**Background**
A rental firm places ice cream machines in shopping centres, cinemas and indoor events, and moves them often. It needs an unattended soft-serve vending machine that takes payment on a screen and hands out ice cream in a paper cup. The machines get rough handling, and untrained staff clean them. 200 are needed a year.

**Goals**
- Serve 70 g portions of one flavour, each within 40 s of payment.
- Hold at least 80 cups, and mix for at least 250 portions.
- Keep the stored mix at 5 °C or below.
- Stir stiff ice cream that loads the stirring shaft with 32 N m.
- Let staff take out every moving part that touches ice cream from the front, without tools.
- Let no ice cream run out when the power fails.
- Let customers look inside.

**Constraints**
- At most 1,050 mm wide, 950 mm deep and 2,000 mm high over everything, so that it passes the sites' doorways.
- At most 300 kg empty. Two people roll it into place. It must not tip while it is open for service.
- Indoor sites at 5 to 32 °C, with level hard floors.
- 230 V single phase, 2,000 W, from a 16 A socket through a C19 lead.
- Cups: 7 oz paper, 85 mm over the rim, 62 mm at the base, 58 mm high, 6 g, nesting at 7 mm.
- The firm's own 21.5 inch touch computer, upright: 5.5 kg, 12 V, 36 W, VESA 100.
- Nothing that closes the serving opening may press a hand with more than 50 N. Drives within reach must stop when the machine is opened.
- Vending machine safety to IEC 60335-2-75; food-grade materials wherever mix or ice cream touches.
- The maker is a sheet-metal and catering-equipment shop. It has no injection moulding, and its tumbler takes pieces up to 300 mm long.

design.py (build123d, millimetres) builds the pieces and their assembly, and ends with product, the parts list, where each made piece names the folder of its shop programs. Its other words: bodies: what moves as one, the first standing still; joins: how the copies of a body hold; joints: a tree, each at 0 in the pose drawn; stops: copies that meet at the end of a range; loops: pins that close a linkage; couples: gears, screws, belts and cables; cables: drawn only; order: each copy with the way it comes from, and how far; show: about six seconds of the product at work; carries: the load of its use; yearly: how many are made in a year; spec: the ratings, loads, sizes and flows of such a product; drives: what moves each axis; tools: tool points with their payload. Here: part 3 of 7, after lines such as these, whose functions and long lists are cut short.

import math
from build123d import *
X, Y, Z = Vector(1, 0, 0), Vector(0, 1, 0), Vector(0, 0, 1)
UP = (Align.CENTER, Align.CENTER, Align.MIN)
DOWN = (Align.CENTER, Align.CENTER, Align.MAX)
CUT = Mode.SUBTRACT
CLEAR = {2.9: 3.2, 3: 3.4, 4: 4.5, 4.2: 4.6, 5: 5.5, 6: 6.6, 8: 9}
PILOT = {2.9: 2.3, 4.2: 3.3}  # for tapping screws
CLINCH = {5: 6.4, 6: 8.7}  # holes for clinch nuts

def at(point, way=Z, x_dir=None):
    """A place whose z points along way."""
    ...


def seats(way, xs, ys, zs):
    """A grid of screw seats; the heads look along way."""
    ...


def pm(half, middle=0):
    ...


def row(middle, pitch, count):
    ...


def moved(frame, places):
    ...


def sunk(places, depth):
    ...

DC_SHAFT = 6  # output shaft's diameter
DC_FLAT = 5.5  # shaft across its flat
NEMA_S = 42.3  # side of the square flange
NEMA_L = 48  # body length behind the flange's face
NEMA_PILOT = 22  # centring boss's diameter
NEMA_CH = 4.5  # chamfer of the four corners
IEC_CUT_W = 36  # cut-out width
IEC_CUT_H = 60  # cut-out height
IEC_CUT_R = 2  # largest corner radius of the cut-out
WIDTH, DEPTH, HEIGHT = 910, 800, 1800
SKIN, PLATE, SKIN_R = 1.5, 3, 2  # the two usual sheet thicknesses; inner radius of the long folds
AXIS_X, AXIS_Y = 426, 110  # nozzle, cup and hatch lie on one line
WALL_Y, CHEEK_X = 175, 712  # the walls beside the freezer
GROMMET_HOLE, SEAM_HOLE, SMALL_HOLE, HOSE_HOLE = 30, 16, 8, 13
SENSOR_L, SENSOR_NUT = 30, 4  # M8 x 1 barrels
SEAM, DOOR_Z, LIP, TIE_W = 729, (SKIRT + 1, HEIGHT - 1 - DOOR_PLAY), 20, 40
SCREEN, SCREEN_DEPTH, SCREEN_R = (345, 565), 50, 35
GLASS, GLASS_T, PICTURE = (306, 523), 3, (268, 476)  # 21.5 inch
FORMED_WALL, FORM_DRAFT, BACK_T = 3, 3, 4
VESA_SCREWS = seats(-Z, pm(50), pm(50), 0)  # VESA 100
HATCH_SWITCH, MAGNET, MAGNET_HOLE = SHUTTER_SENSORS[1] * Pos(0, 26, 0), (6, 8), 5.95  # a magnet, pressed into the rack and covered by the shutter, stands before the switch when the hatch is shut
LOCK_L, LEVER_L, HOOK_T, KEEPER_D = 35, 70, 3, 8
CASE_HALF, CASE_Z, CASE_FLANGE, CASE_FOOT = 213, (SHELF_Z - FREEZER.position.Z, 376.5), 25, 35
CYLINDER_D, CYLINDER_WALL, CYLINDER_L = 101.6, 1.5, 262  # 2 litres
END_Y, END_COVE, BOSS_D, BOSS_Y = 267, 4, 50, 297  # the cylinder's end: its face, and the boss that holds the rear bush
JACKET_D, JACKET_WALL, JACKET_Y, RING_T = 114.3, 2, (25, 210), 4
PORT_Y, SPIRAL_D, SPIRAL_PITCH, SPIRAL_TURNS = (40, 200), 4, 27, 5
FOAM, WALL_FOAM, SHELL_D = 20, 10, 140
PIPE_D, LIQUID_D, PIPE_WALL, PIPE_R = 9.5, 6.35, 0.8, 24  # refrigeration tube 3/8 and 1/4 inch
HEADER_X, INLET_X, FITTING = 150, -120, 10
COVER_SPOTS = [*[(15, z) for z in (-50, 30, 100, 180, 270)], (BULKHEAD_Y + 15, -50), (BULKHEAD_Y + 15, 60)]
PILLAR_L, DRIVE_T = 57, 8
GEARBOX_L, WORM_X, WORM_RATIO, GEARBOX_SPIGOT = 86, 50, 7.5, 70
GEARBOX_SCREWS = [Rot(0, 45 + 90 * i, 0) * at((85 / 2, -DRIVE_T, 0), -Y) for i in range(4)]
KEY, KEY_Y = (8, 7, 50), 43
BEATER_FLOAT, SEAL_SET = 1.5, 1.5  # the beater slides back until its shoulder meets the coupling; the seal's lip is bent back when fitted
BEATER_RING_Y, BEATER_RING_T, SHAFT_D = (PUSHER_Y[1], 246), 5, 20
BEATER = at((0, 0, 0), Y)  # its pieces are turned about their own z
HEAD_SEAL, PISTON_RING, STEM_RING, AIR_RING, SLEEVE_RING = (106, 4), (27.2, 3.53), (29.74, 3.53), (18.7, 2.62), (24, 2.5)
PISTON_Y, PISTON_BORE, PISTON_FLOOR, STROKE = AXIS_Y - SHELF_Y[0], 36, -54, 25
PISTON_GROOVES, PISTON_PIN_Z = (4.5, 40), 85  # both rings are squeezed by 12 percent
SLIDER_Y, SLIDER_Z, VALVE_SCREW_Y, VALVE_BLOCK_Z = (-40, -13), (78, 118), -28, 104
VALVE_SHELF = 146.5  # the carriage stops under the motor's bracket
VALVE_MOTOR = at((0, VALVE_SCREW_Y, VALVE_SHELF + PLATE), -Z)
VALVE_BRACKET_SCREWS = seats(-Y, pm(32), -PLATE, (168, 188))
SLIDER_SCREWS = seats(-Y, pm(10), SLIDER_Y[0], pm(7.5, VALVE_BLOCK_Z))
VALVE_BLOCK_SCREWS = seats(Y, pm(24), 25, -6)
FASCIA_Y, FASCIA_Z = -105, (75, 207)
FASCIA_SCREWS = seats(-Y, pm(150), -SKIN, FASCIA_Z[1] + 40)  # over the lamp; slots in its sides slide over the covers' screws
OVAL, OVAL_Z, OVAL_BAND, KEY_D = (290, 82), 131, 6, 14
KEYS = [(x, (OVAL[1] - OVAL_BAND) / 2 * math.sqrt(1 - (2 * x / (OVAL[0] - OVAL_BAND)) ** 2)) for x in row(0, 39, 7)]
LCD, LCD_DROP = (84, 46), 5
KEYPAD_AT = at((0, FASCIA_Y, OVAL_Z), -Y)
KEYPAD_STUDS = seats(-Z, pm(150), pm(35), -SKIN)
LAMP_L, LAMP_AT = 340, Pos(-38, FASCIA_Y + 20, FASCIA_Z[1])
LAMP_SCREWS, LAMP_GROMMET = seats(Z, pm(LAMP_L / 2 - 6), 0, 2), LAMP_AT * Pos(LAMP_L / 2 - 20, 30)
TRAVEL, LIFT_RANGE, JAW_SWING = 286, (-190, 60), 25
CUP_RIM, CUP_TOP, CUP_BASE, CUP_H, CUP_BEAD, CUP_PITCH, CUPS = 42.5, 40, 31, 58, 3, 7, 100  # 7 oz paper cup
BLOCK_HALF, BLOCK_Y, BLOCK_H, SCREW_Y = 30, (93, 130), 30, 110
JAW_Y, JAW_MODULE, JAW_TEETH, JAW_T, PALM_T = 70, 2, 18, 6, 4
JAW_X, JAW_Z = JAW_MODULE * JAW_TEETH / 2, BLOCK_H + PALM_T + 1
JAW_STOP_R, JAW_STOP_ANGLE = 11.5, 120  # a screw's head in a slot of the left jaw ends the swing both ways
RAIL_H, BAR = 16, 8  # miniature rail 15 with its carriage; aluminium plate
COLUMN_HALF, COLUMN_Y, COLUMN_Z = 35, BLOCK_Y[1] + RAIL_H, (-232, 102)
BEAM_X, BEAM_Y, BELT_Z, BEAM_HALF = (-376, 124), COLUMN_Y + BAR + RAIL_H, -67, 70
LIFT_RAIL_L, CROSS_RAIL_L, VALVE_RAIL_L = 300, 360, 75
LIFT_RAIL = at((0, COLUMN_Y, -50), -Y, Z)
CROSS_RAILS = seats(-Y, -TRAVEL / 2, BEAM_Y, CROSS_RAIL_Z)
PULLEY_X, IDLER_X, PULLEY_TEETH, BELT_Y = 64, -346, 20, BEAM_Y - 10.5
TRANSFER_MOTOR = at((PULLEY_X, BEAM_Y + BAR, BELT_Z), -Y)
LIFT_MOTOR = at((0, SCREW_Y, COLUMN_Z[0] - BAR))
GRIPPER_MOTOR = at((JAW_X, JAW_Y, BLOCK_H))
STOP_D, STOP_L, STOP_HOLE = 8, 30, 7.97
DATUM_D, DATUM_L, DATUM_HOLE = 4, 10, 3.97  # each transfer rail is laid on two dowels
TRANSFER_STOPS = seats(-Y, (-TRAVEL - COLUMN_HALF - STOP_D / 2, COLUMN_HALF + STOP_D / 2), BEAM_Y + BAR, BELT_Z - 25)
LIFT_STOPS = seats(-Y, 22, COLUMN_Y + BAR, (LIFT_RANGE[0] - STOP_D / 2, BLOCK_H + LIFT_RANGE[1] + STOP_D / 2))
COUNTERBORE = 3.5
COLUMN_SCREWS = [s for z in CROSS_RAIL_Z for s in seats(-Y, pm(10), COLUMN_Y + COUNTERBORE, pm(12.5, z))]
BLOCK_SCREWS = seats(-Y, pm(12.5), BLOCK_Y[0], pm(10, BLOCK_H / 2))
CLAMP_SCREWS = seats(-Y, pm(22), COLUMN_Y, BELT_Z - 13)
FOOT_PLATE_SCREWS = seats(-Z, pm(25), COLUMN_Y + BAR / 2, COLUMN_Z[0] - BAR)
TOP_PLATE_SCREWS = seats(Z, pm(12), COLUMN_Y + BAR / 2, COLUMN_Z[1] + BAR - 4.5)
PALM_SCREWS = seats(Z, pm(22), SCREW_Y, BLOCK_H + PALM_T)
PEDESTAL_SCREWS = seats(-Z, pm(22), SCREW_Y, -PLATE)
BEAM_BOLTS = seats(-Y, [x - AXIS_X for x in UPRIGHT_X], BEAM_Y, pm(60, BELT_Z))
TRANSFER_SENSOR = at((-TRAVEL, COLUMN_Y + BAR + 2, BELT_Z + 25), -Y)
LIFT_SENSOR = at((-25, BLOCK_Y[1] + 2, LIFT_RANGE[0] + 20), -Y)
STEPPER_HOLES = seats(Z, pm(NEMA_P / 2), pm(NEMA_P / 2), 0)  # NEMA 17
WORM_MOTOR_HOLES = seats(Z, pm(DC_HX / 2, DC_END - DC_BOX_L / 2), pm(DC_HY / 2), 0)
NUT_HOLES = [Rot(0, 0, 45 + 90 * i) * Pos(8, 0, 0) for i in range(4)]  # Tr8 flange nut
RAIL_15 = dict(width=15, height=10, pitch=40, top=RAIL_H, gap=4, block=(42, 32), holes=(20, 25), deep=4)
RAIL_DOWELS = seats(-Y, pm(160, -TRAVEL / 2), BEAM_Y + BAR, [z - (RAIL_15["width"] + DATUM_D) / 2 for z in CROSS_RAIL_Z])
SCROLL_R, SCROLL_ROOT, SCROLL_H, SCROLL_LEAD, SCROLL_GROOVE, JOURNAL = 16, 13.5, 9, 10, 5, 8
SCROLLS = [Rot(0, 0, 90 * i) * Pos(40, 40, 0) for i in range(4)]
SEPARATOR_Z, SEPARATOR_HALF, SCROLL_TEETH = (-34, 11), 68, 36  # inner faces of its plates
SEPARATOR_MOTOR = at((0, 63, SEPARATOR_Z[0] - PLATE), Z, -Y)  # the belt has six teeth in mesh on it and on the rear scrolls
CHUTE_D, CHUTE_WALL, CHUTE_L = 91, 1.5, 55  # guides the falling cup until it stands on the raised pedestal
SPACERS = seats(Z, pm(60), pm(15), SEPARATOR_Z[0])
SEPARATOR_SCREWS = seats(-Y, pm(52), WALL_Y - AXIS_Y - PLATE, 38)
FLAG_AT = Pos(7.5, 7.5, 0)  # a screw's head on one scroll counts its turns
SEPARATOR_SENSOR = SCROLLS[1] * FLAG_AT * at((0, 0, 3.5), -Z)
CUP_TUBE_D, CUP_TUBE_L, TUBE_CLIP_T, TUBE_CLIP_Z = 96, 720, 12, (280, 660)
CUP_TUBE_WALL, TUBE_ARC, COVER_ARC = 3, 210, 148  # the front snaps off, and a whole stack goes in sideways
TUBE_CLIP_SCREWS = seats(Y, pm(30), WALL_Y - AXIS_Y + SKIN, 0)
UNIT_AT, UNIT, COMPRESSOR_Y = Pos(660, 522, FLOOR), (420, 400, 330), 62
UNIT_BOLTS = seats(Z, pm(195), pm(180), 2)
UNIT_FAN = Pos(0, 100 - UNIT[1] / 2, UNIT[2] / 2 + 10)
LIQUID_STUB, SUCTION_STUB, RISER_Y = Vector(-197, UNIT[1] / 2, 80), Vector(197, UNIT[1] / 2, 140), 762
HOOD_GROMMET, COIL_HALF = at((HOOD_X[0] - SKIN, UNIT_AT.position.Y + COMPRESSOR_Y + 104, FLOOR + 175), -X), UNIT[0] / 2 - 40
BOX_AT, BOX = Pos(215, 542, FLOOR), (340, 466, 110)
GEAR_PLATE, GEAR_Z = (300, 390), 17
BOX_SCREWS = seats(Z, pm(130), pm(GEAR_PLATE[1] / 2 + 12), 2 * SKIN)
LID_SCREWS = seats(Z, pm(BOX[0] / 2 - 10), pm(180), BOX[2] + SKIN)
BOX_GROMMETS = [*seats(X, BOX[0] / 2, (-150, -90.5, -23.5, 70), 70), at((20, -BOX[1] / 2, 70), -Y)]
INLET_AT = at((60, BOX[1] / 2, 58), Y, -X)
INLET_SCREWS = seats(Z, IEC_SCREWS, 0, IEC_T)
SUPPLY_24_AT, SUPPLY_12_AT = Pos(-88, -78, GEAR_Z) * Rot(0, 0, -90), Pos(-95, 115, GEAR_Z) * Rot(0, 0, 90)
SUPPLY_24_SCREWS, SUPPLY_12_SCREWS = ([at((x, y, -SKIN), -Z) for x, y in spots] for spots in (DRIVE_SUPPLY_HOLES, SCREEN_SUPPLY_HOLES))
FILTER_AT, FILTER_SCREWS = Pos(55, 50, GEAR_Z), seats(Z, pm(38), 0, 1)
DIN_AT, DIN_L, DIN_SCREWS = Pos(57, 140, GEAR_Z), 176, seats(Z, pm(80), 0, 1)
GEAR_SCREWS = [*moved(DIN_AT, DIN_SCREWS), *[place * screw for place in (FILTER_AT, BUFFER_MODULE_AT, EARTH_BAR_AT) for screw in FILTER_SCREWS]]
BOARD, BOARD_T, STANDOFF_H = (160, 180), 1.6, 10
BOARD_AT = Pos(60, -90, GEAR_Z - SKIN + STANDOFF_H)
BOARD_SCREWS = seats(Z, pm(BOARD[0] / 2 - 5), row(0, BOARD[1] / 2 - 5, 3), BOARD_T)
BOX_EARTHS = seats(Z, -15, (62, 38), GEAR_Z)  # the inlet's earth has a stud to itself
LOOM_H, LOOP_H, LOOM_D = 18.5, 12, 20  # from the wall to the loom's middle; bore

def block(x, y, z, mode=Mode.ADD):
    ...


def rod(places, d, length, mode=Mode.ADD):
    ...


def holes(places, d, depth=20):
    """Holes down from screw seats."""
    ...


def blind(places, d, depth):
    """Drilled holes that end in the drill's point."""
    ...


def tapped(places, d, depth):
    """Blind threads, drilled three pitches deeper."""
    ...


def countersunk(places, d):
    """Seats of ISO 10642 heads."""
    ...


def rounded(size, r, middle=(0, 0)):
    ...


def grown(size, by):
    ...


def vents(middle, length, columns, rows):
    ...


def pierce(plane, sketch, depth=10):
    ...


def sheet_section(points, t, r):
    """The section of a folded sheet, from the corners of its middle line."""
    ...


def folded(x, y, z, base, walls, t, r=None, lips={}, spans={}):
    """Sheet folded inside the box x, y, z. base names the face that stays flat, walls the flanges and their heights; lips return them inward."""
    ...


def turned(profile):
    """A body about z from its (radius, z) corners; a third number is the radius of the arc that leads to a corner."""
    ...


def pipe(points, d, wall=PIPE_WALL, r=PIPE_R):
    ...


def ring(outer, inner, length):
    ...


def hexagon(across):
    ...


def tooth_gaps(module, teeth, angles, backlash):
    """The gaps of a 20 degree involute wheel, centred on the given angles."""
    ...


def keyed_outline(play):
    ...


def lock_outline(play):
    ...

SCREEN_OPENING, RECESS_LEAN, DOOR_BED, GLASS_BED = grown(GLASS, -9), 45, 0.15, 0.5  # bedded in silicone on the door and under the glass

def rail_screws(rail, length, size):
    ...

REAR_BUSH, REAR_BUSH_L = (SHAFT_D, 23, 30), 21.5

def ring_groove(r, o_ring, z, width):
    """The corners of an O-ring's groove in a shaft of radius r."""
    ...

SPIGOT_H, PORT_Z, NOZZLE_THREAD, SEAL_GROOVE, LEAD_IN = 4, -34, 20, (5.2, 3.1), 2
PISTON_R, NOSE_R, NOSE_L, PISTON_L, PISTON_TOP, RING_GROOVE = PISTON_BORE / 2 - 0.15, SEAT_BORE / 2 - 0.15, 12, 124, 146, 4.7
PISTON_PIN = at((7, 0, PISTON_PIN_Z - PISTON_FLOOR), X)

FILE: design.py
PISTON = [(0, 0), (NOSE_R - 0.8, 0), (NOSE_R, 0.8), *ring_groove(NOSE_R, PISTON_RING, PISTON_GROOVES[0], RING_GROOVE), (NOSE_R, NOSE_L - 2), (PISTON_R, NOSE_L),
          *ring_groove(PISTON_R, STEM_RING, PISTON_GROOVES[1], RING_GROOVE),
          (PISTON_R, PISTON_L - 1), (PISTON_R - 1, PISTON_L), (7, PISTON_L), (7, PISTON_TOP - 1), (6, PISTON_TOP), (0, PISTON_TOP)]
NOZZLE = [(0, -10), (10, -10), (14, -5), (14, 0), (8.8, 0), (8.8, 2.5), (NOZZLE_THREAD / 2, 2.5), (NOZZLE_THREAD / 2, 8), (9, 9), (0, 9)]
STAR = [(r * math.cos(math.radians(30 * i)), r * math.sin(math.radians(30 * i))) for i, r in enumerate((7, 4.6) * 6)]
STAR_L, THROAT_D = 5, 14.5


def make_piston():
    with BuildPart() as piston:
        add(turned(PISTON))
        holes([PISTON_PIN], 6.1)
    return piston.part


def make_nozzle():
    with BuildPart() as nozzle:
        add(turned(NOZZLE))
        with BuildSketch():
            Polygon(*STAR, align=None)
        extrude(amount=10, both=True, mode=CUT)
        rod([Pos(0, 0, NOZZLE[0][1] + STAR_L)], THROAT_D, 20, CUT)
    return nozzle.part


VALVE_NUT, LIFT_NUT = at((0, VALVE_SCREW_Y, SLIDER_Z[1]), -Z), at((0, SCREW_Y, 0))
FORK_HALF, FORK_T = 21, 14
FORK_HOLES = [at((s * FORK_HALF, PISTON_Y, PISTON_PIN_Z), s * X) for s in (1, -1)]


def nut_screws(nut, through):
    return moved(nut, sunk(NUT_HOLES, COUNTERBORE - through))


def nut_seat(nut, through):
    rod([nut], 10.4, 12, CUT)
    rod([nut], 8.6, through, CUT)
    rod(moved(nut, NUT_HOLES), CLEAR[3], through, CUT)
    rod(nut_screws(nut, through), 6, COUNTERBORE, CUT)


def make_valve_slider():
    with BuildPart() as slider:
        block(pm(30), SLIDER_Y, SLIDER_Z)
        block(pm(FORK_HALF), (PISTON_Y - 10, SLIDER_Y[0]), (SLIDER_Z[0], SLIDER_Z[0] + FORK_T))
        fillet([e for e in slider.edges().filter_by(Axis.Z) if abs(abs(e.center().X) - FORK_HALF) + abs(e.center().Y - SLIDER_Y[0]) < 0.01], 5.5)
        with BuildSketch(Plane.XY.offset(SLIDER_Z[0])):
            with Locations((0, PISTON_Y - 10)):
                SlotCenterToCenter(20, 14.4, rotation=90)
        extrude(amount=FORK_T, mode=CUT)
        holes(FORK_HOLES[:1], 6.1, FORK_HALF)
        holes(FORK_HOLES[1:], 6, FORK_HALF)
        holes(SLIDER_SCREWS, CLEAR[3], 30)
        nut_seat(VALVE_NUT, SLIDER_Z[1] - SLIDER_Z[0])
    return slider.part


VALVE_MOTOR_SCREWS = moved(VALVE_MOTOR, sunk(STEPPER_HOLES, -PLATE))


def make_valve_bracket():
    with BuildPart() as bracket:
        add(folded(pm(42), (-52, 0), (VALVE_SHELF, VALVE_SHELF + 52), "-Z", {"+Y": 52}, PLATE))
        rod([VALVE_MOTOR], NEMA_PILOT + 0.4, PLATE, CUT)
        countersunk(VALVE_MOTOR_SCREWS, 3)
        holes(VALVE_BRACKET_SCREWS, CLEAR[3])
    return bracket.part


def make_fascia():
    deep = CASE_FLANGE - FASCIA_Y
    with BuildPart() as fascia:
        add(folded(pm(CASE_HALF + 2 * SKIN), (FASCIA_Y, CASE_FLANGE), FASCIA_Z, "-Y", {"-X": deep, "+X": deep, "+Z": -FASCIA_Y - 10}, SKIN))
        top = FASCIA_Z[1] - SKIN / 2
        extrude(Plane.YZ * sheet_section([(-11, top), (-SKIN / 2, top), (-SKIN / 2, FASCIA_SCREWS[0].position.Z + 8)], SKIN, SKIN), CASE_HALF, both=True)
        pierce(Plane(KEYPAD_AT), rounded(LCD, 2, (0, -LCD_DROP)), 3)
        holes([KEYPAD_AT * Pos(x, y) for x, y in KEYS], KEY_D + 0.5, 3)
        holes(FASCIA_SCREWS, CLEAR[3])
        with BuildSketch(Plane.YZ):
            with Locations(*[(y + 10, z) for y, z in COVER_SPOTS if FASCIA_Z[0] < z < FASCIA_Z[1]]):
                SlotCenterToCenter(22, 6.2)
        extrude(amount=2 * CASE_HALF, both=True, mode=CUT)
        holes(moved(LAMP_AT, LAMP_SCREWS), PILOT[2.9], 6)
        holes([LAMP_GROMMET], SMALL_HOLE, 3)
    return fascia.part


def make_oval():
    with BuildPart() as oval:  # light guide round the keypad
        with BuildSketch():
            Ellipse(OVAL[0] / 2, OVAL[1] / 2)
            Ellipse(OVAL[0] / 2 - OVAL_BAND, OVAL[1] / 2 - OVAL_BAND, mode=CUT)
            with Locations(*KEYS):
                Circle(KEY_D / 2 + 3)
                Circle(KEY_D / 2 + 0.25, mode=CUT)
        extrude(amount=2)
    return oval.part


# ---- Carrier
CROSS_RAIL_SCREWS = [screw for rail in CROSS_RAILS for screw in rail_screws(rail, CROSS_RAIL_L, RAIL_15)]
LIFT_RAIL_SCREWS = rail_screws(LIFT_RAIL, LIFT_RAIL_L, RAIL_15)
IDLER_AT = at((IDLER_X, BEAM_Y, BELT_Z), -Y)
GRIPPER_MOTOR_SCREWS = moved(GRIPPER_MOTOR, sunk(WORM_MOTOR_HOLES, -PALM_T))
JAW_PIVOT = at((-JAW_X, JAW_Y, BLOCK_H + PALM_T))
JAW_STOP, JAW_NOTCH = JAW_PIVOT * Rot(0, 0, JAW_STOP_ANGLE) * Pos(JAW_STOP_R, 0, 0), at((10, 0, JAW_T / 2), X)
PULLEY_R = PULLEY_TEETH / math.pi - 0.25  # GT2, over the teeth


def make_beam():
    with BuildPart() as beam:
        block(BEAM_X, (BEAM_Y, BEAM_Y + BAR), pm(BEAM_HALF, BELT_Z))
        holes(CROSS_RAIL_SCREWS, 3)
        holes(BEAM_BOLTS, CLEAR[6])
        holes([IDLER_AT], 4)
        holes([TRANSFER_SENSOR], 8, 30)
        rod(TRANSFER_STOPS, STOP_HOLE, BAR, CUT)
        rod(RAIL_DOWELS, DATUM_HOLE, BAR, CUT)
        with BuildSketch(Plane(TRANSFER_MOTOR)):  # slots tension the belt
            SlotCenterToCenter(3, 22.2)
            with Locations(*STEPPER_HOLES):
                SlotCenterToCenter(3, CLEAR[3])
        extrude(amount=BAR, mode=CUT)
    return beam.part


def make_column():
    with BuildPart() as column:
        block(pm(COLUMN_HALF), (COLUMN_Y, COLUMN_Y + BAR), COLUMN_Z)
        holes(LIFT_RAIL_SCREWS, 3)
        holes(COLUMN_SCREWS, CLEAR[3])
        rod(COLUMN_SCREWS, 6, COUNTERBORE, CUT)
        holes(CLAMP_SCREWS, CLEAR[2.9])
        holes([LIFT_SENSOR], 8, 30)
        rod(LIFT_STOPS, STOP_HOLE, BAR, CUT)
        tapped(sunk(FOOT_PLATE_SCREWS, BAR), 4, 10)
        tapped(sunk(TOP_PLATE_SCREWS, BAR - 4.5), 4, 10)
    return column.part


def make_foot_plate():
    with BuildPart() as plate:
        block(pm(COLUMN_HALF), (SCREW_Y - 24, COLUMN_Y + BAR), (COLUMN_Z[0] - BAR, COLUMN_Z[0]))
        fillet(plate.edges().filter_by(Axis.Z).group_by(Axis.Y)[0], 8)
        rod([LIFT_MOTOR], NEMA_PILOT + 0.4, BAR, CUT)
        rod(moved(LIFT_MOTOR, STEPPER_HOLES), CLEAR[3], BAR, CUT)
        holes(FOOT_PLATE_SCREWS, CLEAR[4])
    return plate.part


def make_top_plate():
    with BuildPart() as plate:
        block(pm(20), (SCREW_Y - 12, COLUMN_Y + BAR + 2), (COLUMN_Z[1], COLUMN_Z[1] + BAR))
        fillet(plate.edges().filter_by(Axis.Z).group_by(Axis.Y)[0], 8)
        holes(seats(Z, 0, SCREW_Y, COLUMN_Z[1] + BAR), 10)
        holes(TOP_PLATE_SCREWS, CLEAR[4])
        rod(TOP_PLATE_SCREWS, 8, BAR, CUT)
    return plate.part


def make_lift_block():
    with BuildPart() as lift:
        block(pm(BLOCK_HALF), BLOCK_Y, (0, BLOCK_H))
        nut_seat(LIFT_NUT, BLOCK_H)
        holes(BLOCK_SCREWS, CLEAR[3], 40)
        tapped(sunk(PALM_SCREWS, PALM_T) + sunk(PEDESTAL_SCREWS, PLATE), 4, 9)
    return lift.part


def make_belt_clamp():
    with BuildPart() as clamp:
        block(pm(28), (COLUMN_Y + BAR, BELT_Y + 5), (BELT_Z - 18, BELT_Z - 2))
        block(pm(28), (BELT_Y - 3.2, BELT_Y + 5), (BELT_Z - PULLEY_R - 1, BELT_Z - PULLEY_R), CUT)
        for x in row(0, 2, 26):  # grooves take the belt's teeth
            block(pm(0.6, x), (BELT_Y - 3.2, BELT_Y + 5), (BELT_Z - PULLEY_R, BELT_Z - PULLEY_R + 0.8), CUT)
        holes(CLAMP_SCREWS, PILOT[2.9], 30)
    return clamp.part


ARM_BACK = SCREW_Y + 10


def make_palm():
    with BuildPart() as palm:
        with BuildSketch(Plane.XY.offset(BLOCK_H)):
            with Locations((0, ARM_BACK - 35)):
                RectangleRounded(70, 70, 6)
            with Locations((0, ARM_BACK)):
                SlotCenterToCenter(2 * (ARM_BACK - SCREW_Y), 12, rotation=90, mode=CUT)
        extrude(amount=PALM_T)
        rod([GRIPPER_MOTOR], 11, PALM_T, CUT)
        countersunk(GRIPPER_MOTOR_SCREWS, 3)
        holes([JAW_PIVOT, JAW_STOP], 4)
        holes(PALM_SCREWS, CLEAR[4])
    return palm.part


def make_pedestal():
    with BuildPart() as pedestal:
        with BuildSketch():
            Circle(CHUTE_D / 2)
            with Locations((0, ARM_BACK / 2)):
                RectangleRounded(2 * BLOCK_HALF, ARM_BACK, 4)
            with Locations((0, ARM_BACK)):
                SlotCenterToCenter(2 * (ARM_BACK - SCREW_Y), 24, rotation=90, mode=CUT)
            Circle(10, mode=CUT)
        extrude(amount=-PLATE)
        holes(PEDESTAL_SCREWS, CLEAR[4])
    return pedestal.part


def jaw_outline(gaps):
    grip = CUP_BASE + (CUP_TOP - CUP_BASE) * (JAW_Z + JAW_T) / (CUP_H - CUP_BEAD) + 0.05
    with BuildSketch() as outline:
        Circle(JAW_X + JAW_MODULE)
        Polygon((-4, -15), (0, -34), (24, -58), (18, -5), align=None)
        with Locations((-JAW_X, -JAW_Y)):
            SlotArc(CenterArc((0, 0), grip + 4.5, -35, 95, mode=Mode.PRIVATE), 9)
            Circle(grip, mode=CUT)
        add(tooth_gaps(JAW_MODULE, JAW_TEETH, gaps, 0.25), mode=CUT)
    return outline.sketch


def make_right_jaw():
    with BuildPart() as jaw:
        extrude(jaw_outline(range(120, 221, 20)), JAW_T, dir=Z)
        extrude(d_shaft(DC_SHAFT + 0.2, DC_FLAT + 0.2), JAW_T, mode=CUT)
        extrude(rounded((20, 7), 1, (JAW_NOTCH.position.X + 10, 0)), JAW_T, mode=CUT)  # lets the key reach the set screw
        holes([JAW_NOTCH], 3, JAW_NOTCH.position.X)
    return jaw.part


def make_left_jaw():
    with BuildPart() as jaw:
        extrude(jaw_outline(range(110, 231, 20)).mirror(Plane.YZ), JAW_T, dir=Z)
        rod([Pos()], 6.2, JAW_T, CUT)
        with BuildSketch():
            SlotArc(CenterArc((0, 0), JAW_STOP_R, JAW_STOP_ANGLE + 1, JAW_SWING - 2, mode=Mode.PRIVATE), 7.4)
        extrude(amount=JAW_T, mode=CUT)
    return jaw.part


def d_shaft(d, across):
    with BuildSketch() as outline:
        Circle(d / 2)
        with Locations((across, 0)):
            Rectangle(d, d, mode=CUT)
    return outline.sketch


# ---- Cup magazine
PULLEY_Z = SEPARATOR_Z[0] + 0.1
SCROLL = [(0, SEPARATOR_Z[0] - PLATE - 0.5), (3.5, SEPARATOR_Z[0] - PLATE - 0.5), (JOURNAL / 2 - 0.04, SEPARATOR_Z[0] - PLATE), (JOURNAL / 2 - 0.04, PULLEY_Z + 16), (6, PULLEY_Z + 16), (6, -SCROLL_H), (SCROLL_R, -SCROLL_H),
          (SCROLL_R, 0), (6, 0), (6, SEPARATOR_Z[1] - 0.3), (JOURNAL / 2 - 0.04, SEPARATOR_Z[1] - 0.3), (JOURNAL / 2 - 0.04, SEPARATOR_Z[1] + PLATE - 0.5), (3.5, SEPARATOR_Z[1] + PLATE), (0, SEPARATOR_Z[1] + PLATE)]
SCROLL_FLAT, FLAT_Z = JOURNAL / 2 - 0.5, (PULLEY_Z + 0.5, PULLEY_Z + 6.5)  # under the pulley's set screw
SCROLL_START = -14.5  # the groove's middle where it crosses +x; at rest the stack stands on the flat top, and one turn lowers one cup
BLUNTED = [Rot(0, 0, 63) * at((SCROLL_R, 0, 0)), Rot(0, 0, -63) * at((SCROLL_R, 0, -SCROLL_H), -Z)]  # the thread's feather ends are drilled off


def make_scroll():
    with BuildPart() as groove:
        with BuildLine() as path:
            Helix(SCROLL_LEAD, SCROLL_LEAD, SCROLL_R)
        with BuildSketch(Plane.XZ):
            with Locations((SCROLL_ROOT + 2, 0)):
                Rectangle(4, SCROLL_GROOVE)
        sweep(path=path.line, is_frenet=True)
    with BuildPart() as scroll:
        add(turned(SCROLL))
        for turn in (-1, 0, 1):
            add(Pos(0, 0, SCROLL_START + SCROLL_LEAD * turn) * groove.part, mode=CUT)
        holes(BLUNTED, 5, 1.5)
        blind([FLAG_AT], PILOT[2.9], 10)
        block((SCROLL_FLAT, JOURNAL), pm(JOURNAL), FLAT_Z, CUT)
    return scroll.part


def separator_holes(z):
    holes(seats(Z, 0, 0, z), 2 * CUP_RIM + 3)
    holes(moved(Pos(0, 0, z), SCROLLS), JOURNAL)
    holes([at((s.position.X, s.position.Y, z)) for s in SPACERS], CLEAR[4])


def make_separator_floor():
    tail = SEPARATOR_MOTOR.position.Y + 36
    with BuildPart() as plate:
        with BuildSketch(Plane.XY.offset(SEPARATOR_Z[0])) as outline:
            Polygon((-SEPARATOR_HALF, -60), (SEPARATOR_HALF, -60), (SEPARATOR_HALF, 58), (24, 58), (24, tail), (-24, tail), (-24, 58), (-SEPARATOR_HALF, 58), align=None)
            fillet(outline.vertices(), 6)
        extrude(amount=-PLATE)
        separator_holes(SEPARATOR_Z[0])
        with BuildSketch(Plane(SEPARATOR_MOTOR)):  # slots tension the belt
            SlotCenterToCenter(3, 11)
            with Locations(*WORM_MOTOR_HOLES):
                SlotCenterToCenter(3, CLEAR[3])
        extrude(amount=PLATE, mode=CUT)
    return plate.part


TIMING_HOLES = [scroll * FLAG_AT * Pos(0, 0, SEPARATOR_Z[1] + PLATE) for scroll in SCROLLS[:1] + SCROLLS[2:]]  # wires through these hold the scrolls in phase while the belt is tensioned


def make_separator_top():
    with BuildPart() as plate:
        add(folded(pm(SEPARATOR_HALF), (-60, WALL_Y - AXIS_Y), (SEPARATOR_Z[1], 50), "-Z", {"+Y": 50 - SEPARATOR_Z[1]}, PLATE))
        separator_holes(SEPARATOR_Z[1] + PLATE)
        holes([SEPARATOR_SENSOR], 8)
        holes(TIMING_HOLES, PILOT[2.9])
        holes(SEPARATOR_SCREWS, CLEAR[4.2])
    return plate.part


def make_cup_chute():
    return ring(CHUTE_D, CHUTE_D - 2 * CHUTE_WALL, CHUTE_L)


def tube_shell(arc):
    """Part of the cup tube, from +x round to the left."""
    with BuildPart() as shell:
        with BuildSketch(Plane.XZ):
            with Locations((CUP_TUBE_D / 2, 0)):
                Rectangle(CUP_TUBE_WALL, CUP_TUBE_L, align=(Align.MAX, Align.MIN))
        revolve(axis=Axis.Z, revolution_arc=arc)
    return shell.part


def make_cup_tube():
    return tube_shell(TUBE_ARC)


def make_cup_cover():
    return tube_shell(COVER_ARC)


def make_tube_clip():
    back = WALL_Y - AXIS_Y
    with BuildPart() as clip:
        with BuildSketch():
            SlotArc(CenterArc((0, 0), CUP_TUBE_D / 2 + 2.5, -22, 224, mode=Mode.PRIVATE), 5)
            with Locations((0, back - 17)):
                Rectangle(76, 34)
            Circle(CUP_TUBE_D / 2, mode=CUT)
        extrude(amount=TUBE_CLIP_T / 2, both=True)
        blind(TUBE_CLIP_SCREWS, PILOT[4.2], 18)
    return clip.part


# ---- Electrical box
def make_electrical_box():
    with BuildPart() as box:
        add(folded(pm(BOX[0] / 2), pm(BOX[1] / 2), (0, BOX[2]), "-Z", dict.fromkeys(("-X", "+X", "-Y", "+Y"), BOX[2]), SKIN, lips={"-X": 19, "+X": 19}))
        holes(BOX_SCREWS, CLEAR[5])
        holes(LID_SCREWS, PILOT[4.2], 6)
        holes(BOX_GROMMETS, GROMMET_HOLE, 3)
        pierce(Plane(INLET_AT), rounded((IEC_CUT_W, IEC_CUT_H), IEC_CUT_R), 3)  # IEC C20 with its switch
        holes(moved(INLET_AT, INLET_SCREWS), CLEAR[3])
        pierce(Plane.YZ.offset(-BOX[0] / 2), vents((0, 58), 100, 3, 4), 3)
    return box.part


def make_gear_plate():
    side, low, high = (GEAR_PLATE[1] - SKIN) / 2, 1.5 * SKIN, GEAR_Z - SKIN / 2
    with BuildPart() as plate:
        corners = [(-side - 23, low), (-side, low), (-side, high), (side, high), (side, low), (side + 23, low)]
        extrude(Plane.YZ * sheet_section(corners, SKIN, SKIN), GEAR_PLATE[0] / 2, both=True)
        holes(BOX_SCREWS, CLEAR[5])
        holes(moved(SUPPLY_24_AT, SUPPLY_24_SCREWS), CLEAR[4])
        holes(moved(SUPPLY_12_AT, SUPPLY_12_SCREWS), CLEAR[3])
        holes(GEAR_SCREWS, PILOT[4.2])
        holes(moved(BOARD_AT, BOARD_SCREWS), 4.2)
        holes(BOX_EARTHS, 4)
    return plate.part


def make_box_lid():
    with BuildPart() as lid:
        add(folded(pm(BOX[0] / 2), pm(BOX[1] / 2 + 2 * SKIN), (BOX[2] - 14, BOX[2] + SKIN), "+Z", {"-Y": 15, "+Y": 15}, SKIN))
        holes(LID_SCREWS, CLEAR[4.2])
    return lid.part


def make_controller_board():
    with BuildPart() as board:
        extrude(rounded(BOARD, 3), BOARD_T)
        holes(BOARD_SCREWS, 3.2)
    return board.part


# ---- Bought parts
def screw(d, length, head="cap"):
    """ISO 4762 cap, ISO 7380 button, ISO 7045 pan, ISO 10642 countersunk, ISO 4026 set and tapping screws."""
    r, tip = d / 2, min(0.12 * d, 0.6)
    cap = {3: 2.75, 4: 3.5, 5: 4.25, 6: 5, 8: 6.5}.get(d)
    shank = [(0, -length), (0.1 * d, -length), (r, 0.8 * d - length)] if head == "tapping" else [(0, -length), (r - tip, -length), (r, tip - length)]
    top = {"cap": lambda: [(r, 0), (cap, 0), (cap, 0.9 * d), (0.9 * cap, d)],
           "button": lambda: [(r, 0), (w := {3: 2.85, 4: 3.8, 5: 4.75, 6: 5.25}[d], 0), (w, 0.1 * d), (0.75 * w, 0.38 * d), (0.42 * w, 0.55 * d)],
           "pan": lambda: [(r, 0), (2.8, 0), (2.8, 1.1), (1.6, 2.4)],
           "tapping": lambda: [(r, 0), (0.95 * d, 0), (0.95 * d, 0.48 * d), (0.62 * d, 0.83 * d)],
           "sunk": lambda: [(r, -0.62 * d), (1.12 * d, 0)],
           "set": lambda: [(r, 0)]}[head]()
    with BuildPart() as body:
        add(turned([*shank, *top, (0, top[-1][1])]))
        if head in ("pan", "tapping"):
            for size in ((d, 0.2 * d), (0.2 * d, d)):
                extrude(Plane.XY.offset(top[-1][1]) * rounded(size, 0.05 * d), -0.4 * d, mode=CUT)
        else:
            extrude(Plane.XY.offset(top[-1][1]) * hexagon({"cap": 0.8, "set": 0.5}.get(head, 0.63) * d), -0.4 * d, mode=CUT)
    return body.part


def nut(d, across, high, flange=0):
    with BuildPart() as body:
        extrude(hexagon(across), high)
        if flange:
            Cylinder(flange / 2, 1, align=UP)
        Cylinder(d / 2, high, align=UP, mode=CUT)
    return body.part


def dowel(d, length):
    return turned([(0, 0), (d / 2 - 0.4, 0), (d / 2, 0.8), (d / 2, length - 0.8), (d / 2 - 0.4, length), (0, length)])


def clinch_stud(length):
    return turned([(0, 0), (2, 0), (2, length - 0.5), (1.55, length), (0, length)])


def clinch_nut(d, body, high):
    return turned([(d / 2, -0.9), (CLINCH[d] / 2, -0.9), (CLINCH[d] / 2, 0), (body / 2, 0), (body / 2, high), (d / 2, high)])


def weld_stud(d, length):
    return turned([(0, 0), (d / 2 + (0.5 if d > 6 else 0.75), 0), (d / 2 + (0.5 if d > 6 else 0.75), 1), (d / 2, 1), (d / 2, length), (0, length)])


def flanged_bush(bore, outer, flange, length):
    return turned([(bore / 2 + 0.02, 1 - length), (outer / 2, 1 - length), (outer / 2, 0), (flange / 2, 0), (flange / 2, 1), (bore / 2 + 0.02, 1)])


def o_ring(bore, cord):
    with BuildPart() as body:
        Torus((bore + cord) / 2, cord / 2)
    return body.part


def grommet(hole, bore, t):
    r, rim = hole / 2, (hole - bore) / 3
    return turned([(bore / 2, -t - rim), (r, -t - rim), (r + rim, -t), (r, -t), (r, 0), (r + rim, 0), (r, rim), (bore / 2, rim)])


def plain(size, z, r=1):
    with BuildPart() as body:
        extrude(Plane.XY.offset(z[0]) * rounded(size, r), z[1] - z[0])
    return body.part


def make_door_gasket():
    size = (WIDTH - 24, DOOR_Z[1] - DOOR_Z[0] - 20)
    with BuildPart() as gasket:  # hollow; squeezed from 7 to 5
        extrude(rounded(size, 9), 7)
        extrude(rounded(grown(size, -8), 1), 7, mode=CUT)
        extrude(Plane.XY.offset(1.5) * (rounded(grown(size, -1.5), 7.5) - rounded(grown(size, -6.5), 2.5)), 4, mode=CUT)
    return gasket.part


def make_lock_body():
    with BuildPart() as body:
        Cylinder(11.5, 2.5, align=UP)
        extrude(lock_outline(0), -LOCK_L)
        Cylinder(6.55, 100, mode=CUT)
    return body.part


def make_lock_plug():
    with BuildPart() as plug:
        rod([Pos(0, 0, -LOCK_L - 0.2)], 13, LOCK_L + 2.7)
        block(pm(4), pm(4), (-LOCK_L - 0.2 - HOOK_T, -LOCK_L))
        rod([Pos(0, 0, 2.5)], 13, 1)
        with BuildSketch(Plane.XY.offset(2.7)):  # the lever hangs down when locked
            SlotCenterPoint((0, -LEVER_L / 2), (0, 0), 16)
        extrude(amount=10)
        block(pm(1), pm(4), (-2, 13), CUT)
        holes([HOOK_SCREW], 4, 10)
    return plug.part


HOOK_SCREW = at((0, 0, -LOCK_L - 0.2 - HOOK_T), -Z)


def make_display():
    with BuildPart() as display:
        add(plain(GLASS, (SCREEN_DEPTH - GLASS_T, SCREEN_DEPTH), 10))
        add(plain(grown(SCREEN_OPENING, -1), (24, SCREEN_DEPTH - GLASS_T), 6))
        add(plain((220, 260), (BACK_T, 24), 10))
        add(plain(PICTURE, (SCREEN_DEPTH - 1, SCREEN_DEPTH)), mode=CUT)
        holes(sunk(VESA_SCREWS, BACK_T), 4, 8)
    return display.part


def make_screw_stepper(brake=None):
    with BuildPart() as motor:
        with BuildSketch() as outline:
            Rectangle(NEMA_S, NEMA_S)
            chamfer(outline.vertices(), NEMA_CH)
        extrude(amount=-NEMA_L)
        Cylinder(11, 2, align=UP)
        if brake:
            rod([Pos(0, 0, -NEMA_L - brake[1])], *brake)
        holes([Pos(0, 0, 2)], 8.05, 42)
        holes(STEPPER_HOLES, 3, 4.5)
    return motor.part

def make_lead_nut():
    with BuildPart() as body:
        add(turned([(4, -3.5), (11, -3.5), (11, 0), (5.1, 0), (5.1, 11.5), (4, 11.5)]))
        holes(NUT_HOLES, 3)
    return body.part


def rail_section(size, play):
    w, h = size["width"] / 2 + play, size["height"] + play
    half = [(w, 0), (w, h - 5), (w - 1.2, h - 3.5), (w, h - 2), (w, h)]
    with BuildSketch() as section:
        Polygon(*half, *[(-y, z) for y, z in half[::-1]], align=None)
    return Plane.YZ * section.sketch


def make_rail(length, size):
    screws = rail_screws(Pos(), length, size)
    with BuildPart() as rail:
        extrude(rail_section(size, 0), length / 2, both=True)
        holes(screws, 3.5)
        rod(screws, 6, 5, CUT)
    return rail.part


def carriage_holes(size):
    return seats(Z, pm(size["holes"][0] / 2), pm(size["holes"][1] / 2), size["top"])


def make_carriage(size):
    with BuildPart() as carriage:
        block(pm(size["block"][0] / 2), pm(size["block"][1] / 2), (size["gap"], size["top"]))
        extrude(rail_section(size, 0.03), 30, both=True, mode=CUT)
        holes(carriage_holes(size), 3, size["deep"])
    return carriage.part


PULLEY_SET_Z = 3.5


def make_pulley(teeth, bore):
    r = teeth / math.pi - 0.25
    with BuildPart() as pulley:
        add(turned([(bore / 2, 0), (8, 0), (8, 7), (r + 1.8, 7), (r + 1.8, 8), (r, 8), (r, 15), (r + 1.8, 15), (r + 1.8, 16), (bore / 2, 16)]))
        with BuildSketch(Plane.XY.offset(8)):
            with PolarLocations(r, teeth):
                Rectangle(1.5, 1.2)
        extrude(amount=7, mode=CUT)
        holes([at((8, 0, PULLEY_SET_Z), X)], 3, 8)
    return pulley.part


def make_idler():
    return turned([(2.52, 0), (9, 0), (9, 0.75), (PULLEY_R, 0.75), (PULLEY_R, 7.75), (9, 7.75), (9, 8.5), (2.52, 8.5)])


def shoulder_screw(d, shoulder, thread, m=4):
    with BuildPart() as body:
        add(turned([(0, -thread), (m / 2, -thread), (m / 2, 0), (d / 2, 0), (d / 2, shoulder), (d / 2 + 2, shoulder), (d / 2 + 2, shoulder + 4), (0, shoulder + 4)]))
        extrude(Plane.XY.offset(shoulder + 4) * hexagon(3), -2.5, mode=CUT)
    return body.part


def make_belt(centres, r):
    with BuildPart() as belt:
        with BuildSketch():
            for radius, mode in ((r + 1, Mode.ADD), (r, CUT)):
                if len(centres) == 2:
                    SlotCenterPoint((Vector(centres[0]) + Vector(centres[1])) / 2, centres[1], 2 * radius, mode=mode)
                else:
                    offset(Polygon(*centres, align=None, mode=Mode.PRIVATE), radius, mode=mode)
        extrude(amount=3, both=True)
    return belt.part


def make_sensor():
    return turned([(0, 0), (4, 0), (4, -SENSOR_L), (0, -SENSOR_L)])


def make_magnet():
    return turned([(0, 0), (MAGNET[0] / 2, 0), (MAGNET[0] / 2, MAGNET[1]), (0, MAGNET[1])])


def make_standoff(length):
    with BuildPart() as standoff:
        extrude(hexagon(7), length)
        holes([at((0, 0, length)), at((0, 0, 0), -Z)], 4, 10)
    return standoff.part


def cup_profile(count):
    """Outside and inside of nested cups; z = 0 under the lowest rim."""
    low, top = CUP_BEAD - CUP_H, (count - 1) * CUP_PITCH
    rims = [p for i in range(count) for p in ((CUP_TOP, i * CUP_PITCH), (CUP_RIM, i * CUP_PITCH), (CUP_RIM, i * CUP_PITCH + CUP_BEAD), (CUP_TOP, i * CUP_PITCH + CUP_BEAD))]
    return [(0, low), (CUP_BASE, low), *rims, (CUP_TOP - 0.5, top), (CUP_BASE - 0.4, top + low + 0.5), (0, top + low + 0.5)]


def make_gearbox():
    worm = at((WORM_X, GEARBOX_L / 2, 0))
    with BuildPart() as box:
        rod([BEATER], 100, GEARBOX_L)
        rod([at((0, -3, 0), Y)], GEARBOX_SPIGOT, 3)
        extrude(Plane.XZ.offset(-8) * rounded((144, 120), 12, (12, 0)), 16 - GEARBOX_L)
        rod(sunk([worm], 62), 60, 132)
        rod(sunk([worm], -70), 120, 10)
        rod([at((0, -3, 0), Y)], 40.1, GEARBOX_L + 3, CUT)
        rod([at((0, GEARBOX_L / 2 - 12.05, 0), Y)], 80, 24.1, CUT)
        rod(sunk([worm], 50), 23.1, 130, CUT)
        holes(sunk(GEARBOX_SCREWS, DRIVE_T), 8, 14)
    return box.part


def make_gearbox_wheel():
    with BuildPart() as wheel:
        add(turned([(12.5, -3), (20, -3), (20, GEARBOX_L / 2 - 12), (38, GEARBOX_L / 2 - 12), (38, GEARBOX_L / 2 + 12), (20, GEARBOX_L / 2 + 12), (20, GEARBOX_L + 3), (12.5, GEARBOX_L + 3)]))
        block((0, 15.8), pm(KEY[0] / 2), (-3, GEARBOX_L + 3), CUT)
    return wheel.part


def make_beater_motor():
    with BuildPart() as motor:  # IEC 80, flange B14
        add(turned([(11.55, 80), (60, 80), (60, 92), (70, 100), (70, 245), (78, 245), (78, 300), (62, 317), (0, 317), (0, 270), (11.55, 270), (11.55, 235), (36, 235), (36, 115), (11.55, 115)]))
        with BuildSketch(Plane.XY.offset(104)):
            with PolarLocations(73, 24):
                Rectangle(10, 3)
        extrude(amount=141)
        block(pm(49), (60, 124), (120, 218))
    return motor.part


def make_beater_rotor():
    return turned([(0, -50), (11.5, -50), (11.5, 120), (35, 120), (35, 230), (11.5, 230), (11.5, 270), (0, 270)])


def make_key():
    with BuildPart() as key:
        with BuildSketch():
            SlotOverall(KEY[2], KEY[0])
        extrude(amount=KEY[1])
    return key.part


def make_shaft_seal():
    back, face = BEATER_RING_Y[1] + BEATER_RING_T, END_Y + SEAL_SET  # it turns with the beater and comes out with it; its lip is drawn into the cylinder's end
    bore = 0.97 * SHAFT_D / 2  # stretched over the shaft
    return turned([(bore, back), (15, back), (15, back + 8), (13, back + 9), (18.5, face - 1.5), (18.5, face), (16.5, face), (bore, back + 10)])


def make_rear_bush():
    (bore, outer, flange), front = REAR_BUSH, 1.5 - REAR_BUSH_L
    return turned([(bore / 2 + 0.7, front), (outer / 2, front), (outer / 2, 0), (flange / 2, 0), (flange / 2, 1.5), (bore / 2 + 0.03, 1.5), (bore / 2 + 0.03, front + 1.5)])


def make_drain_elbow():
    with BuildPart() as elbow:
        Cylinder(3, 4.5, align=DOWN)
        Cylinder(6, 16, align=UP)
        rod([at((0, 0, 9), X)], 12, 18)
        rod([Pos(0, 0, -4.5)], 4, 15, CUT)
        rod([at((0, 0, 9), X)], 5, 18, CUT)
    return elbow.part


def make_regulator():
    with BuildPart() as valve:
        add(make_fitting((Z, -Z)))
        add(Pos(0, 0, -9) * ring(24, PIPE_D, 18))
        rod([at((0, 8, 0), Y)], 16, 40)  # spring housing
    return valve.part


def make_mix_probe():
    return turned([(0, -14), (5, -14), (5, 0), (9, 0), (9, 4), (3, 6), (3, 118), (1.5, 120), (0, 120)])


def make_service_switch():
    with BuildPart() as switch:
        add(turned([(0, 0), (14.5, 0), (14.5, 4), (11, 12), (0, 12)]))
        extrude(keyed_outline(0.15), -SKIN)
        Cylinder(11, 20, align=DOWN)
        add(plain((15, 15), (-45, -20)))  # contact block
        block(pm(1), pm(4), (4, 12), CUT)
    return switch.part


def make_foam_shell():
    with BuildPart() as shell:
        rod([at((0, JACKET_Y[0] - RING_T, 0), Y)], SHELL_D, JACKET_Y[1] - JACKET_Y[0] + 2 * RING_T)
        rod([BEATER], JACKET_D, CYLINDER_L, CUT)
        block(pm(SHELL_D), (0, CYLINDER_L), (-SHELL_D, 0), CUT)
        rod(seats(X, -SHELL_D, PORT_Y, 0), 12, 2 * SHELL_D, CUT)
    return shell.part


def make_fitting(ways):
    """A copper solder fitting with a socket along each of the ways."""
    with BuildPart() as fitting:
        Box(12, 12, 12)
        mouths = [at((0, 0, 0), way) for way in ways]
        rod(mouths, 11.5, FITTING + 8)
        rod(mouths, PIPE_D - 2 * PIPE_WALL, FITTING, CUT)
        rod(sunk(mouths, -FITTING), PIPE_D + 0.1, 8, CUT)
    return fitting.part


def make_valve_block():
    with BuildPart() as valves:
        block(pm(30), (0, 25), pm(12))
        rod(seats(Z, pm(14), 12.5, 12), 24, 35)
        rod(seats(Y, 0, 25, 0), 9, 15)
        rod(seats(Y, pm(12), 25, 5), 5, 8)
        rod(seats(Y, 0, 32, 0), LIQUID_D + 0.1, 8, CUT)
        holes(VALVE_BLOCK_SCREWS, CLEAR[3], 25)
    return valves.part


def make_float_switch():
    return turned([(0, -14), (5, -14), (5, 0), (9, 0), (9, 4), (4, 4), (4, 16), (14, 18), (14, 42), (4, 44), (4, 56), (7, 56), (7, 58), (0, 58)])


def make_keypad():
    with BuildPart() as keypad:
        add(plain((316, 96), (-9.6, -8), 3))
        rod(KEYPAD_STUDS, 8, 6.5)
        rod(KEYPAD_STUDS, 4.8, 10, CUT)
        rod([Pos(x, y, -8) for x, y in KEYS], KEY_D, 11.5)
    return keypad.part


def make_lamp():
    with BuildPart() as lamp:
        block(pm(LAMP_L / 2), pm(14), (0, 2))
        block(pm(LAMP_L / 2 - 12), pm(14), (0, 30))
        fillet(lamp.edges().filter_by(Axis.X).group_by(Axis.Z)[-1], 10)
        holes(LAMP_SCREWS, CLEAR[2.9])
    return lamp.part


def make_condenser():
    w, front, mid = UNIT[0] / 2, -UNIT[1] / 2, UNIT_FAN.position.Z
    with BuildPart() as frame:
        block(pm(w - 30), pm(front), (18, 20))
        for s in (-1, 1):
            block(pm(1, s * (w - 31)), pm(front), (0, 20))
            block(pm(16, s * (w - 16)), pm(front), (0, 2))
        holes(UNIT_BOLTS, CLINCH[6])
        block(pm(COIL_HALF), (front + 8, front + 88), (20, UNIT[2]))
        with Locations((0, front + 8, mid)), GridLocations(12, 1, 27, 1):  # fins
            Box(6, 8, UNIT[2] - 30, mode=CUT)
        block(pm(COIL_HALF - 2), (front + 68, front + 86), (22, UNIT[2] - 2), CUT)
        rod(seats(Y, 0, front + 86, mid), 265, 28)
        rod(seats(Y, 0, front + 84, mid), 262, 32, CUT)
        with Locations(*[Location((0, front + 115, mid), (0, a, 0)) for a in (45, -45)]):
            Box(264, 3, 14)
        rod(seats(Y, 0, front + 115, mid), 76, 45)
        rod(seats(Y, 0, front + 87, mid), 6, 30)
        for d in range(96, 257, 20):  # wire guard
            add(at((0, front + 114, mid), Y) * ring(d + 2, d - 2, 2))
    return frame.part


def make_condenser_fan():
    with BuildPart() as fan:
        with PolarLocations(0, 5), Locations(Location((70, 0, 0), (25, 0, 0))):
            Box(105, 50, 1.5)
        Cylinder(24, 22)
        Cylinder(3.05, 60, mode=CUT)
    return fan.part


def make_compressor():
    with BuildPart() as pot:
        with BuildSketch(Plane((0, COMPRESSOR_Y, 36))):
            SlotOverall(235, 180)
        extrude(amount=220)
        fillet(pot.edges().group_by(Axis.Z)[0] + pot.edges().group_by(Axis.Z)[-1], 32)
        block(pm(112), pm(85, COMPRESSOR_Y), (33, 37))
        rod(seats(Z, pm(100), pm(74, COMPRESSOR_Y), 20), 20, 18)
        block(pm(31), (COMPRESSOR_Y + 78, COMPRESSOR_Y + 116), (145, 200))  # terminal box
    return pot.part


def make_unit_pipes():
    front, wall = 38 - UNIT[1] / 2, -COIL_HALF
    liquid, suction = LIQUID_STUB - Y * 8, SUCTION_STUB - Y * 8
    with BuildPart() as pipes:
        add(pipe([(-117.5, COMPRESSOR_Y, 130), (liquid.X, COMPRESSOR_Y, 130), (liquid.X, front, 130), (wall, front, 130)], LIQUID_D, r=12))
        add(pipe([(wall, front, liquid.Z), (liquid.X, front, liquid.Z), tuple(liquid)], LIQUID_D, r=12))
        add(pipe([(117.5, COMPRESSOR_Y, suction.Z), (suction.X, COMPRESSOR_Y, suction.Z), tuple(suction)], PIPE_D, r=12))
        rod([at((liquid.X, -30, liquid.Z), Y)], 20, 90)  # drier
        for stub, d in ((LIQUID_STUB, LIQUID_D), (SUCTION_STUB, PIPE_D)):
            rod([at(stub, -Y)], d + 2, 12)
            rod([at(stub, -Y)], d + 0.1, 8, CUT)
    return pipes.part


def make_module(size, high):
    with BuildPart() as body:
        add(plain((88, 30), (0, 1), 4))
        add(plain(size, (0, high), 3))
        holes(FILTER_SCREWS, CLEAR[4.2])
    return body.part


def make_earth_bar():
    with BuildPart() as bar:
        add(plain((86, 9), (0, 1)))
        block(pm(31), pm(4.5), (0, 12))
        holes(FILTER_SCREWS, CLEAR[4.2])
    return bar.part


def make_din_rail():
    with BuildPart() as rail:  # EN 60715, 35 x 7.5
        block(pm(DIN_L / 2), pm(13.5), (0, 7.5))
        block(pm(DIN_L / 2), pm(17.5), (6.5, 7.5))
        block(pm(DIN_L / 2), pm(12.5), (1, 7.5), CUT)
        holes(DIN_SCREWS, CLEAR[4.2])
    return rail.part


def make_din_device(width):
    with BuildPart() as device:
        block(pm(width / 2), pm(41), (-4, 40))
        block(pm(width / 2), pm(22), (40, 61))
        block(pm(width / 2), pm(17.5), (-1, 0), CUT)
        block(pm(width / 2), pm(17), (-4, 0), CUT)
    return device.part


TAG_T, TAG_L = 0.8, 12


def make_earth_tag():
    with BuildPart() as tag:
        add(ring(8.5, 4.3, TAG_T))
        block((3, 7.6), pm(1.7), (0, TAG_T))
        add(at((7, 0, 2), X) * ring(4, 2.4, TAG_L - 7))
    return tag.part


def make_cable_clip(high):
    with BuildPart() as clip:  # the loom runs along x
        add(plain((20, 20), (0, 1), 2))
        block(pm(3), pm(2), (0, high))
        rod(seats(X, -3, 0, high), LOOM_D + 2, 6)
        rod(seats(X, -3, 0, high), LOOM_D, 6, CUT)
    return clip.part


def make_hook_screw():
    with BuildPart() as body:
        add(turned([(0, -8), (2, -8), (2, 0), (6.5, 0), (6.5, 1), (3.5, 1), (2.5, 3.5), (0, 3.5)]))
        extrude(Plane.XY.offset(3.5) * hexagon(2.5), -2, mode=CUT)
    return body.part
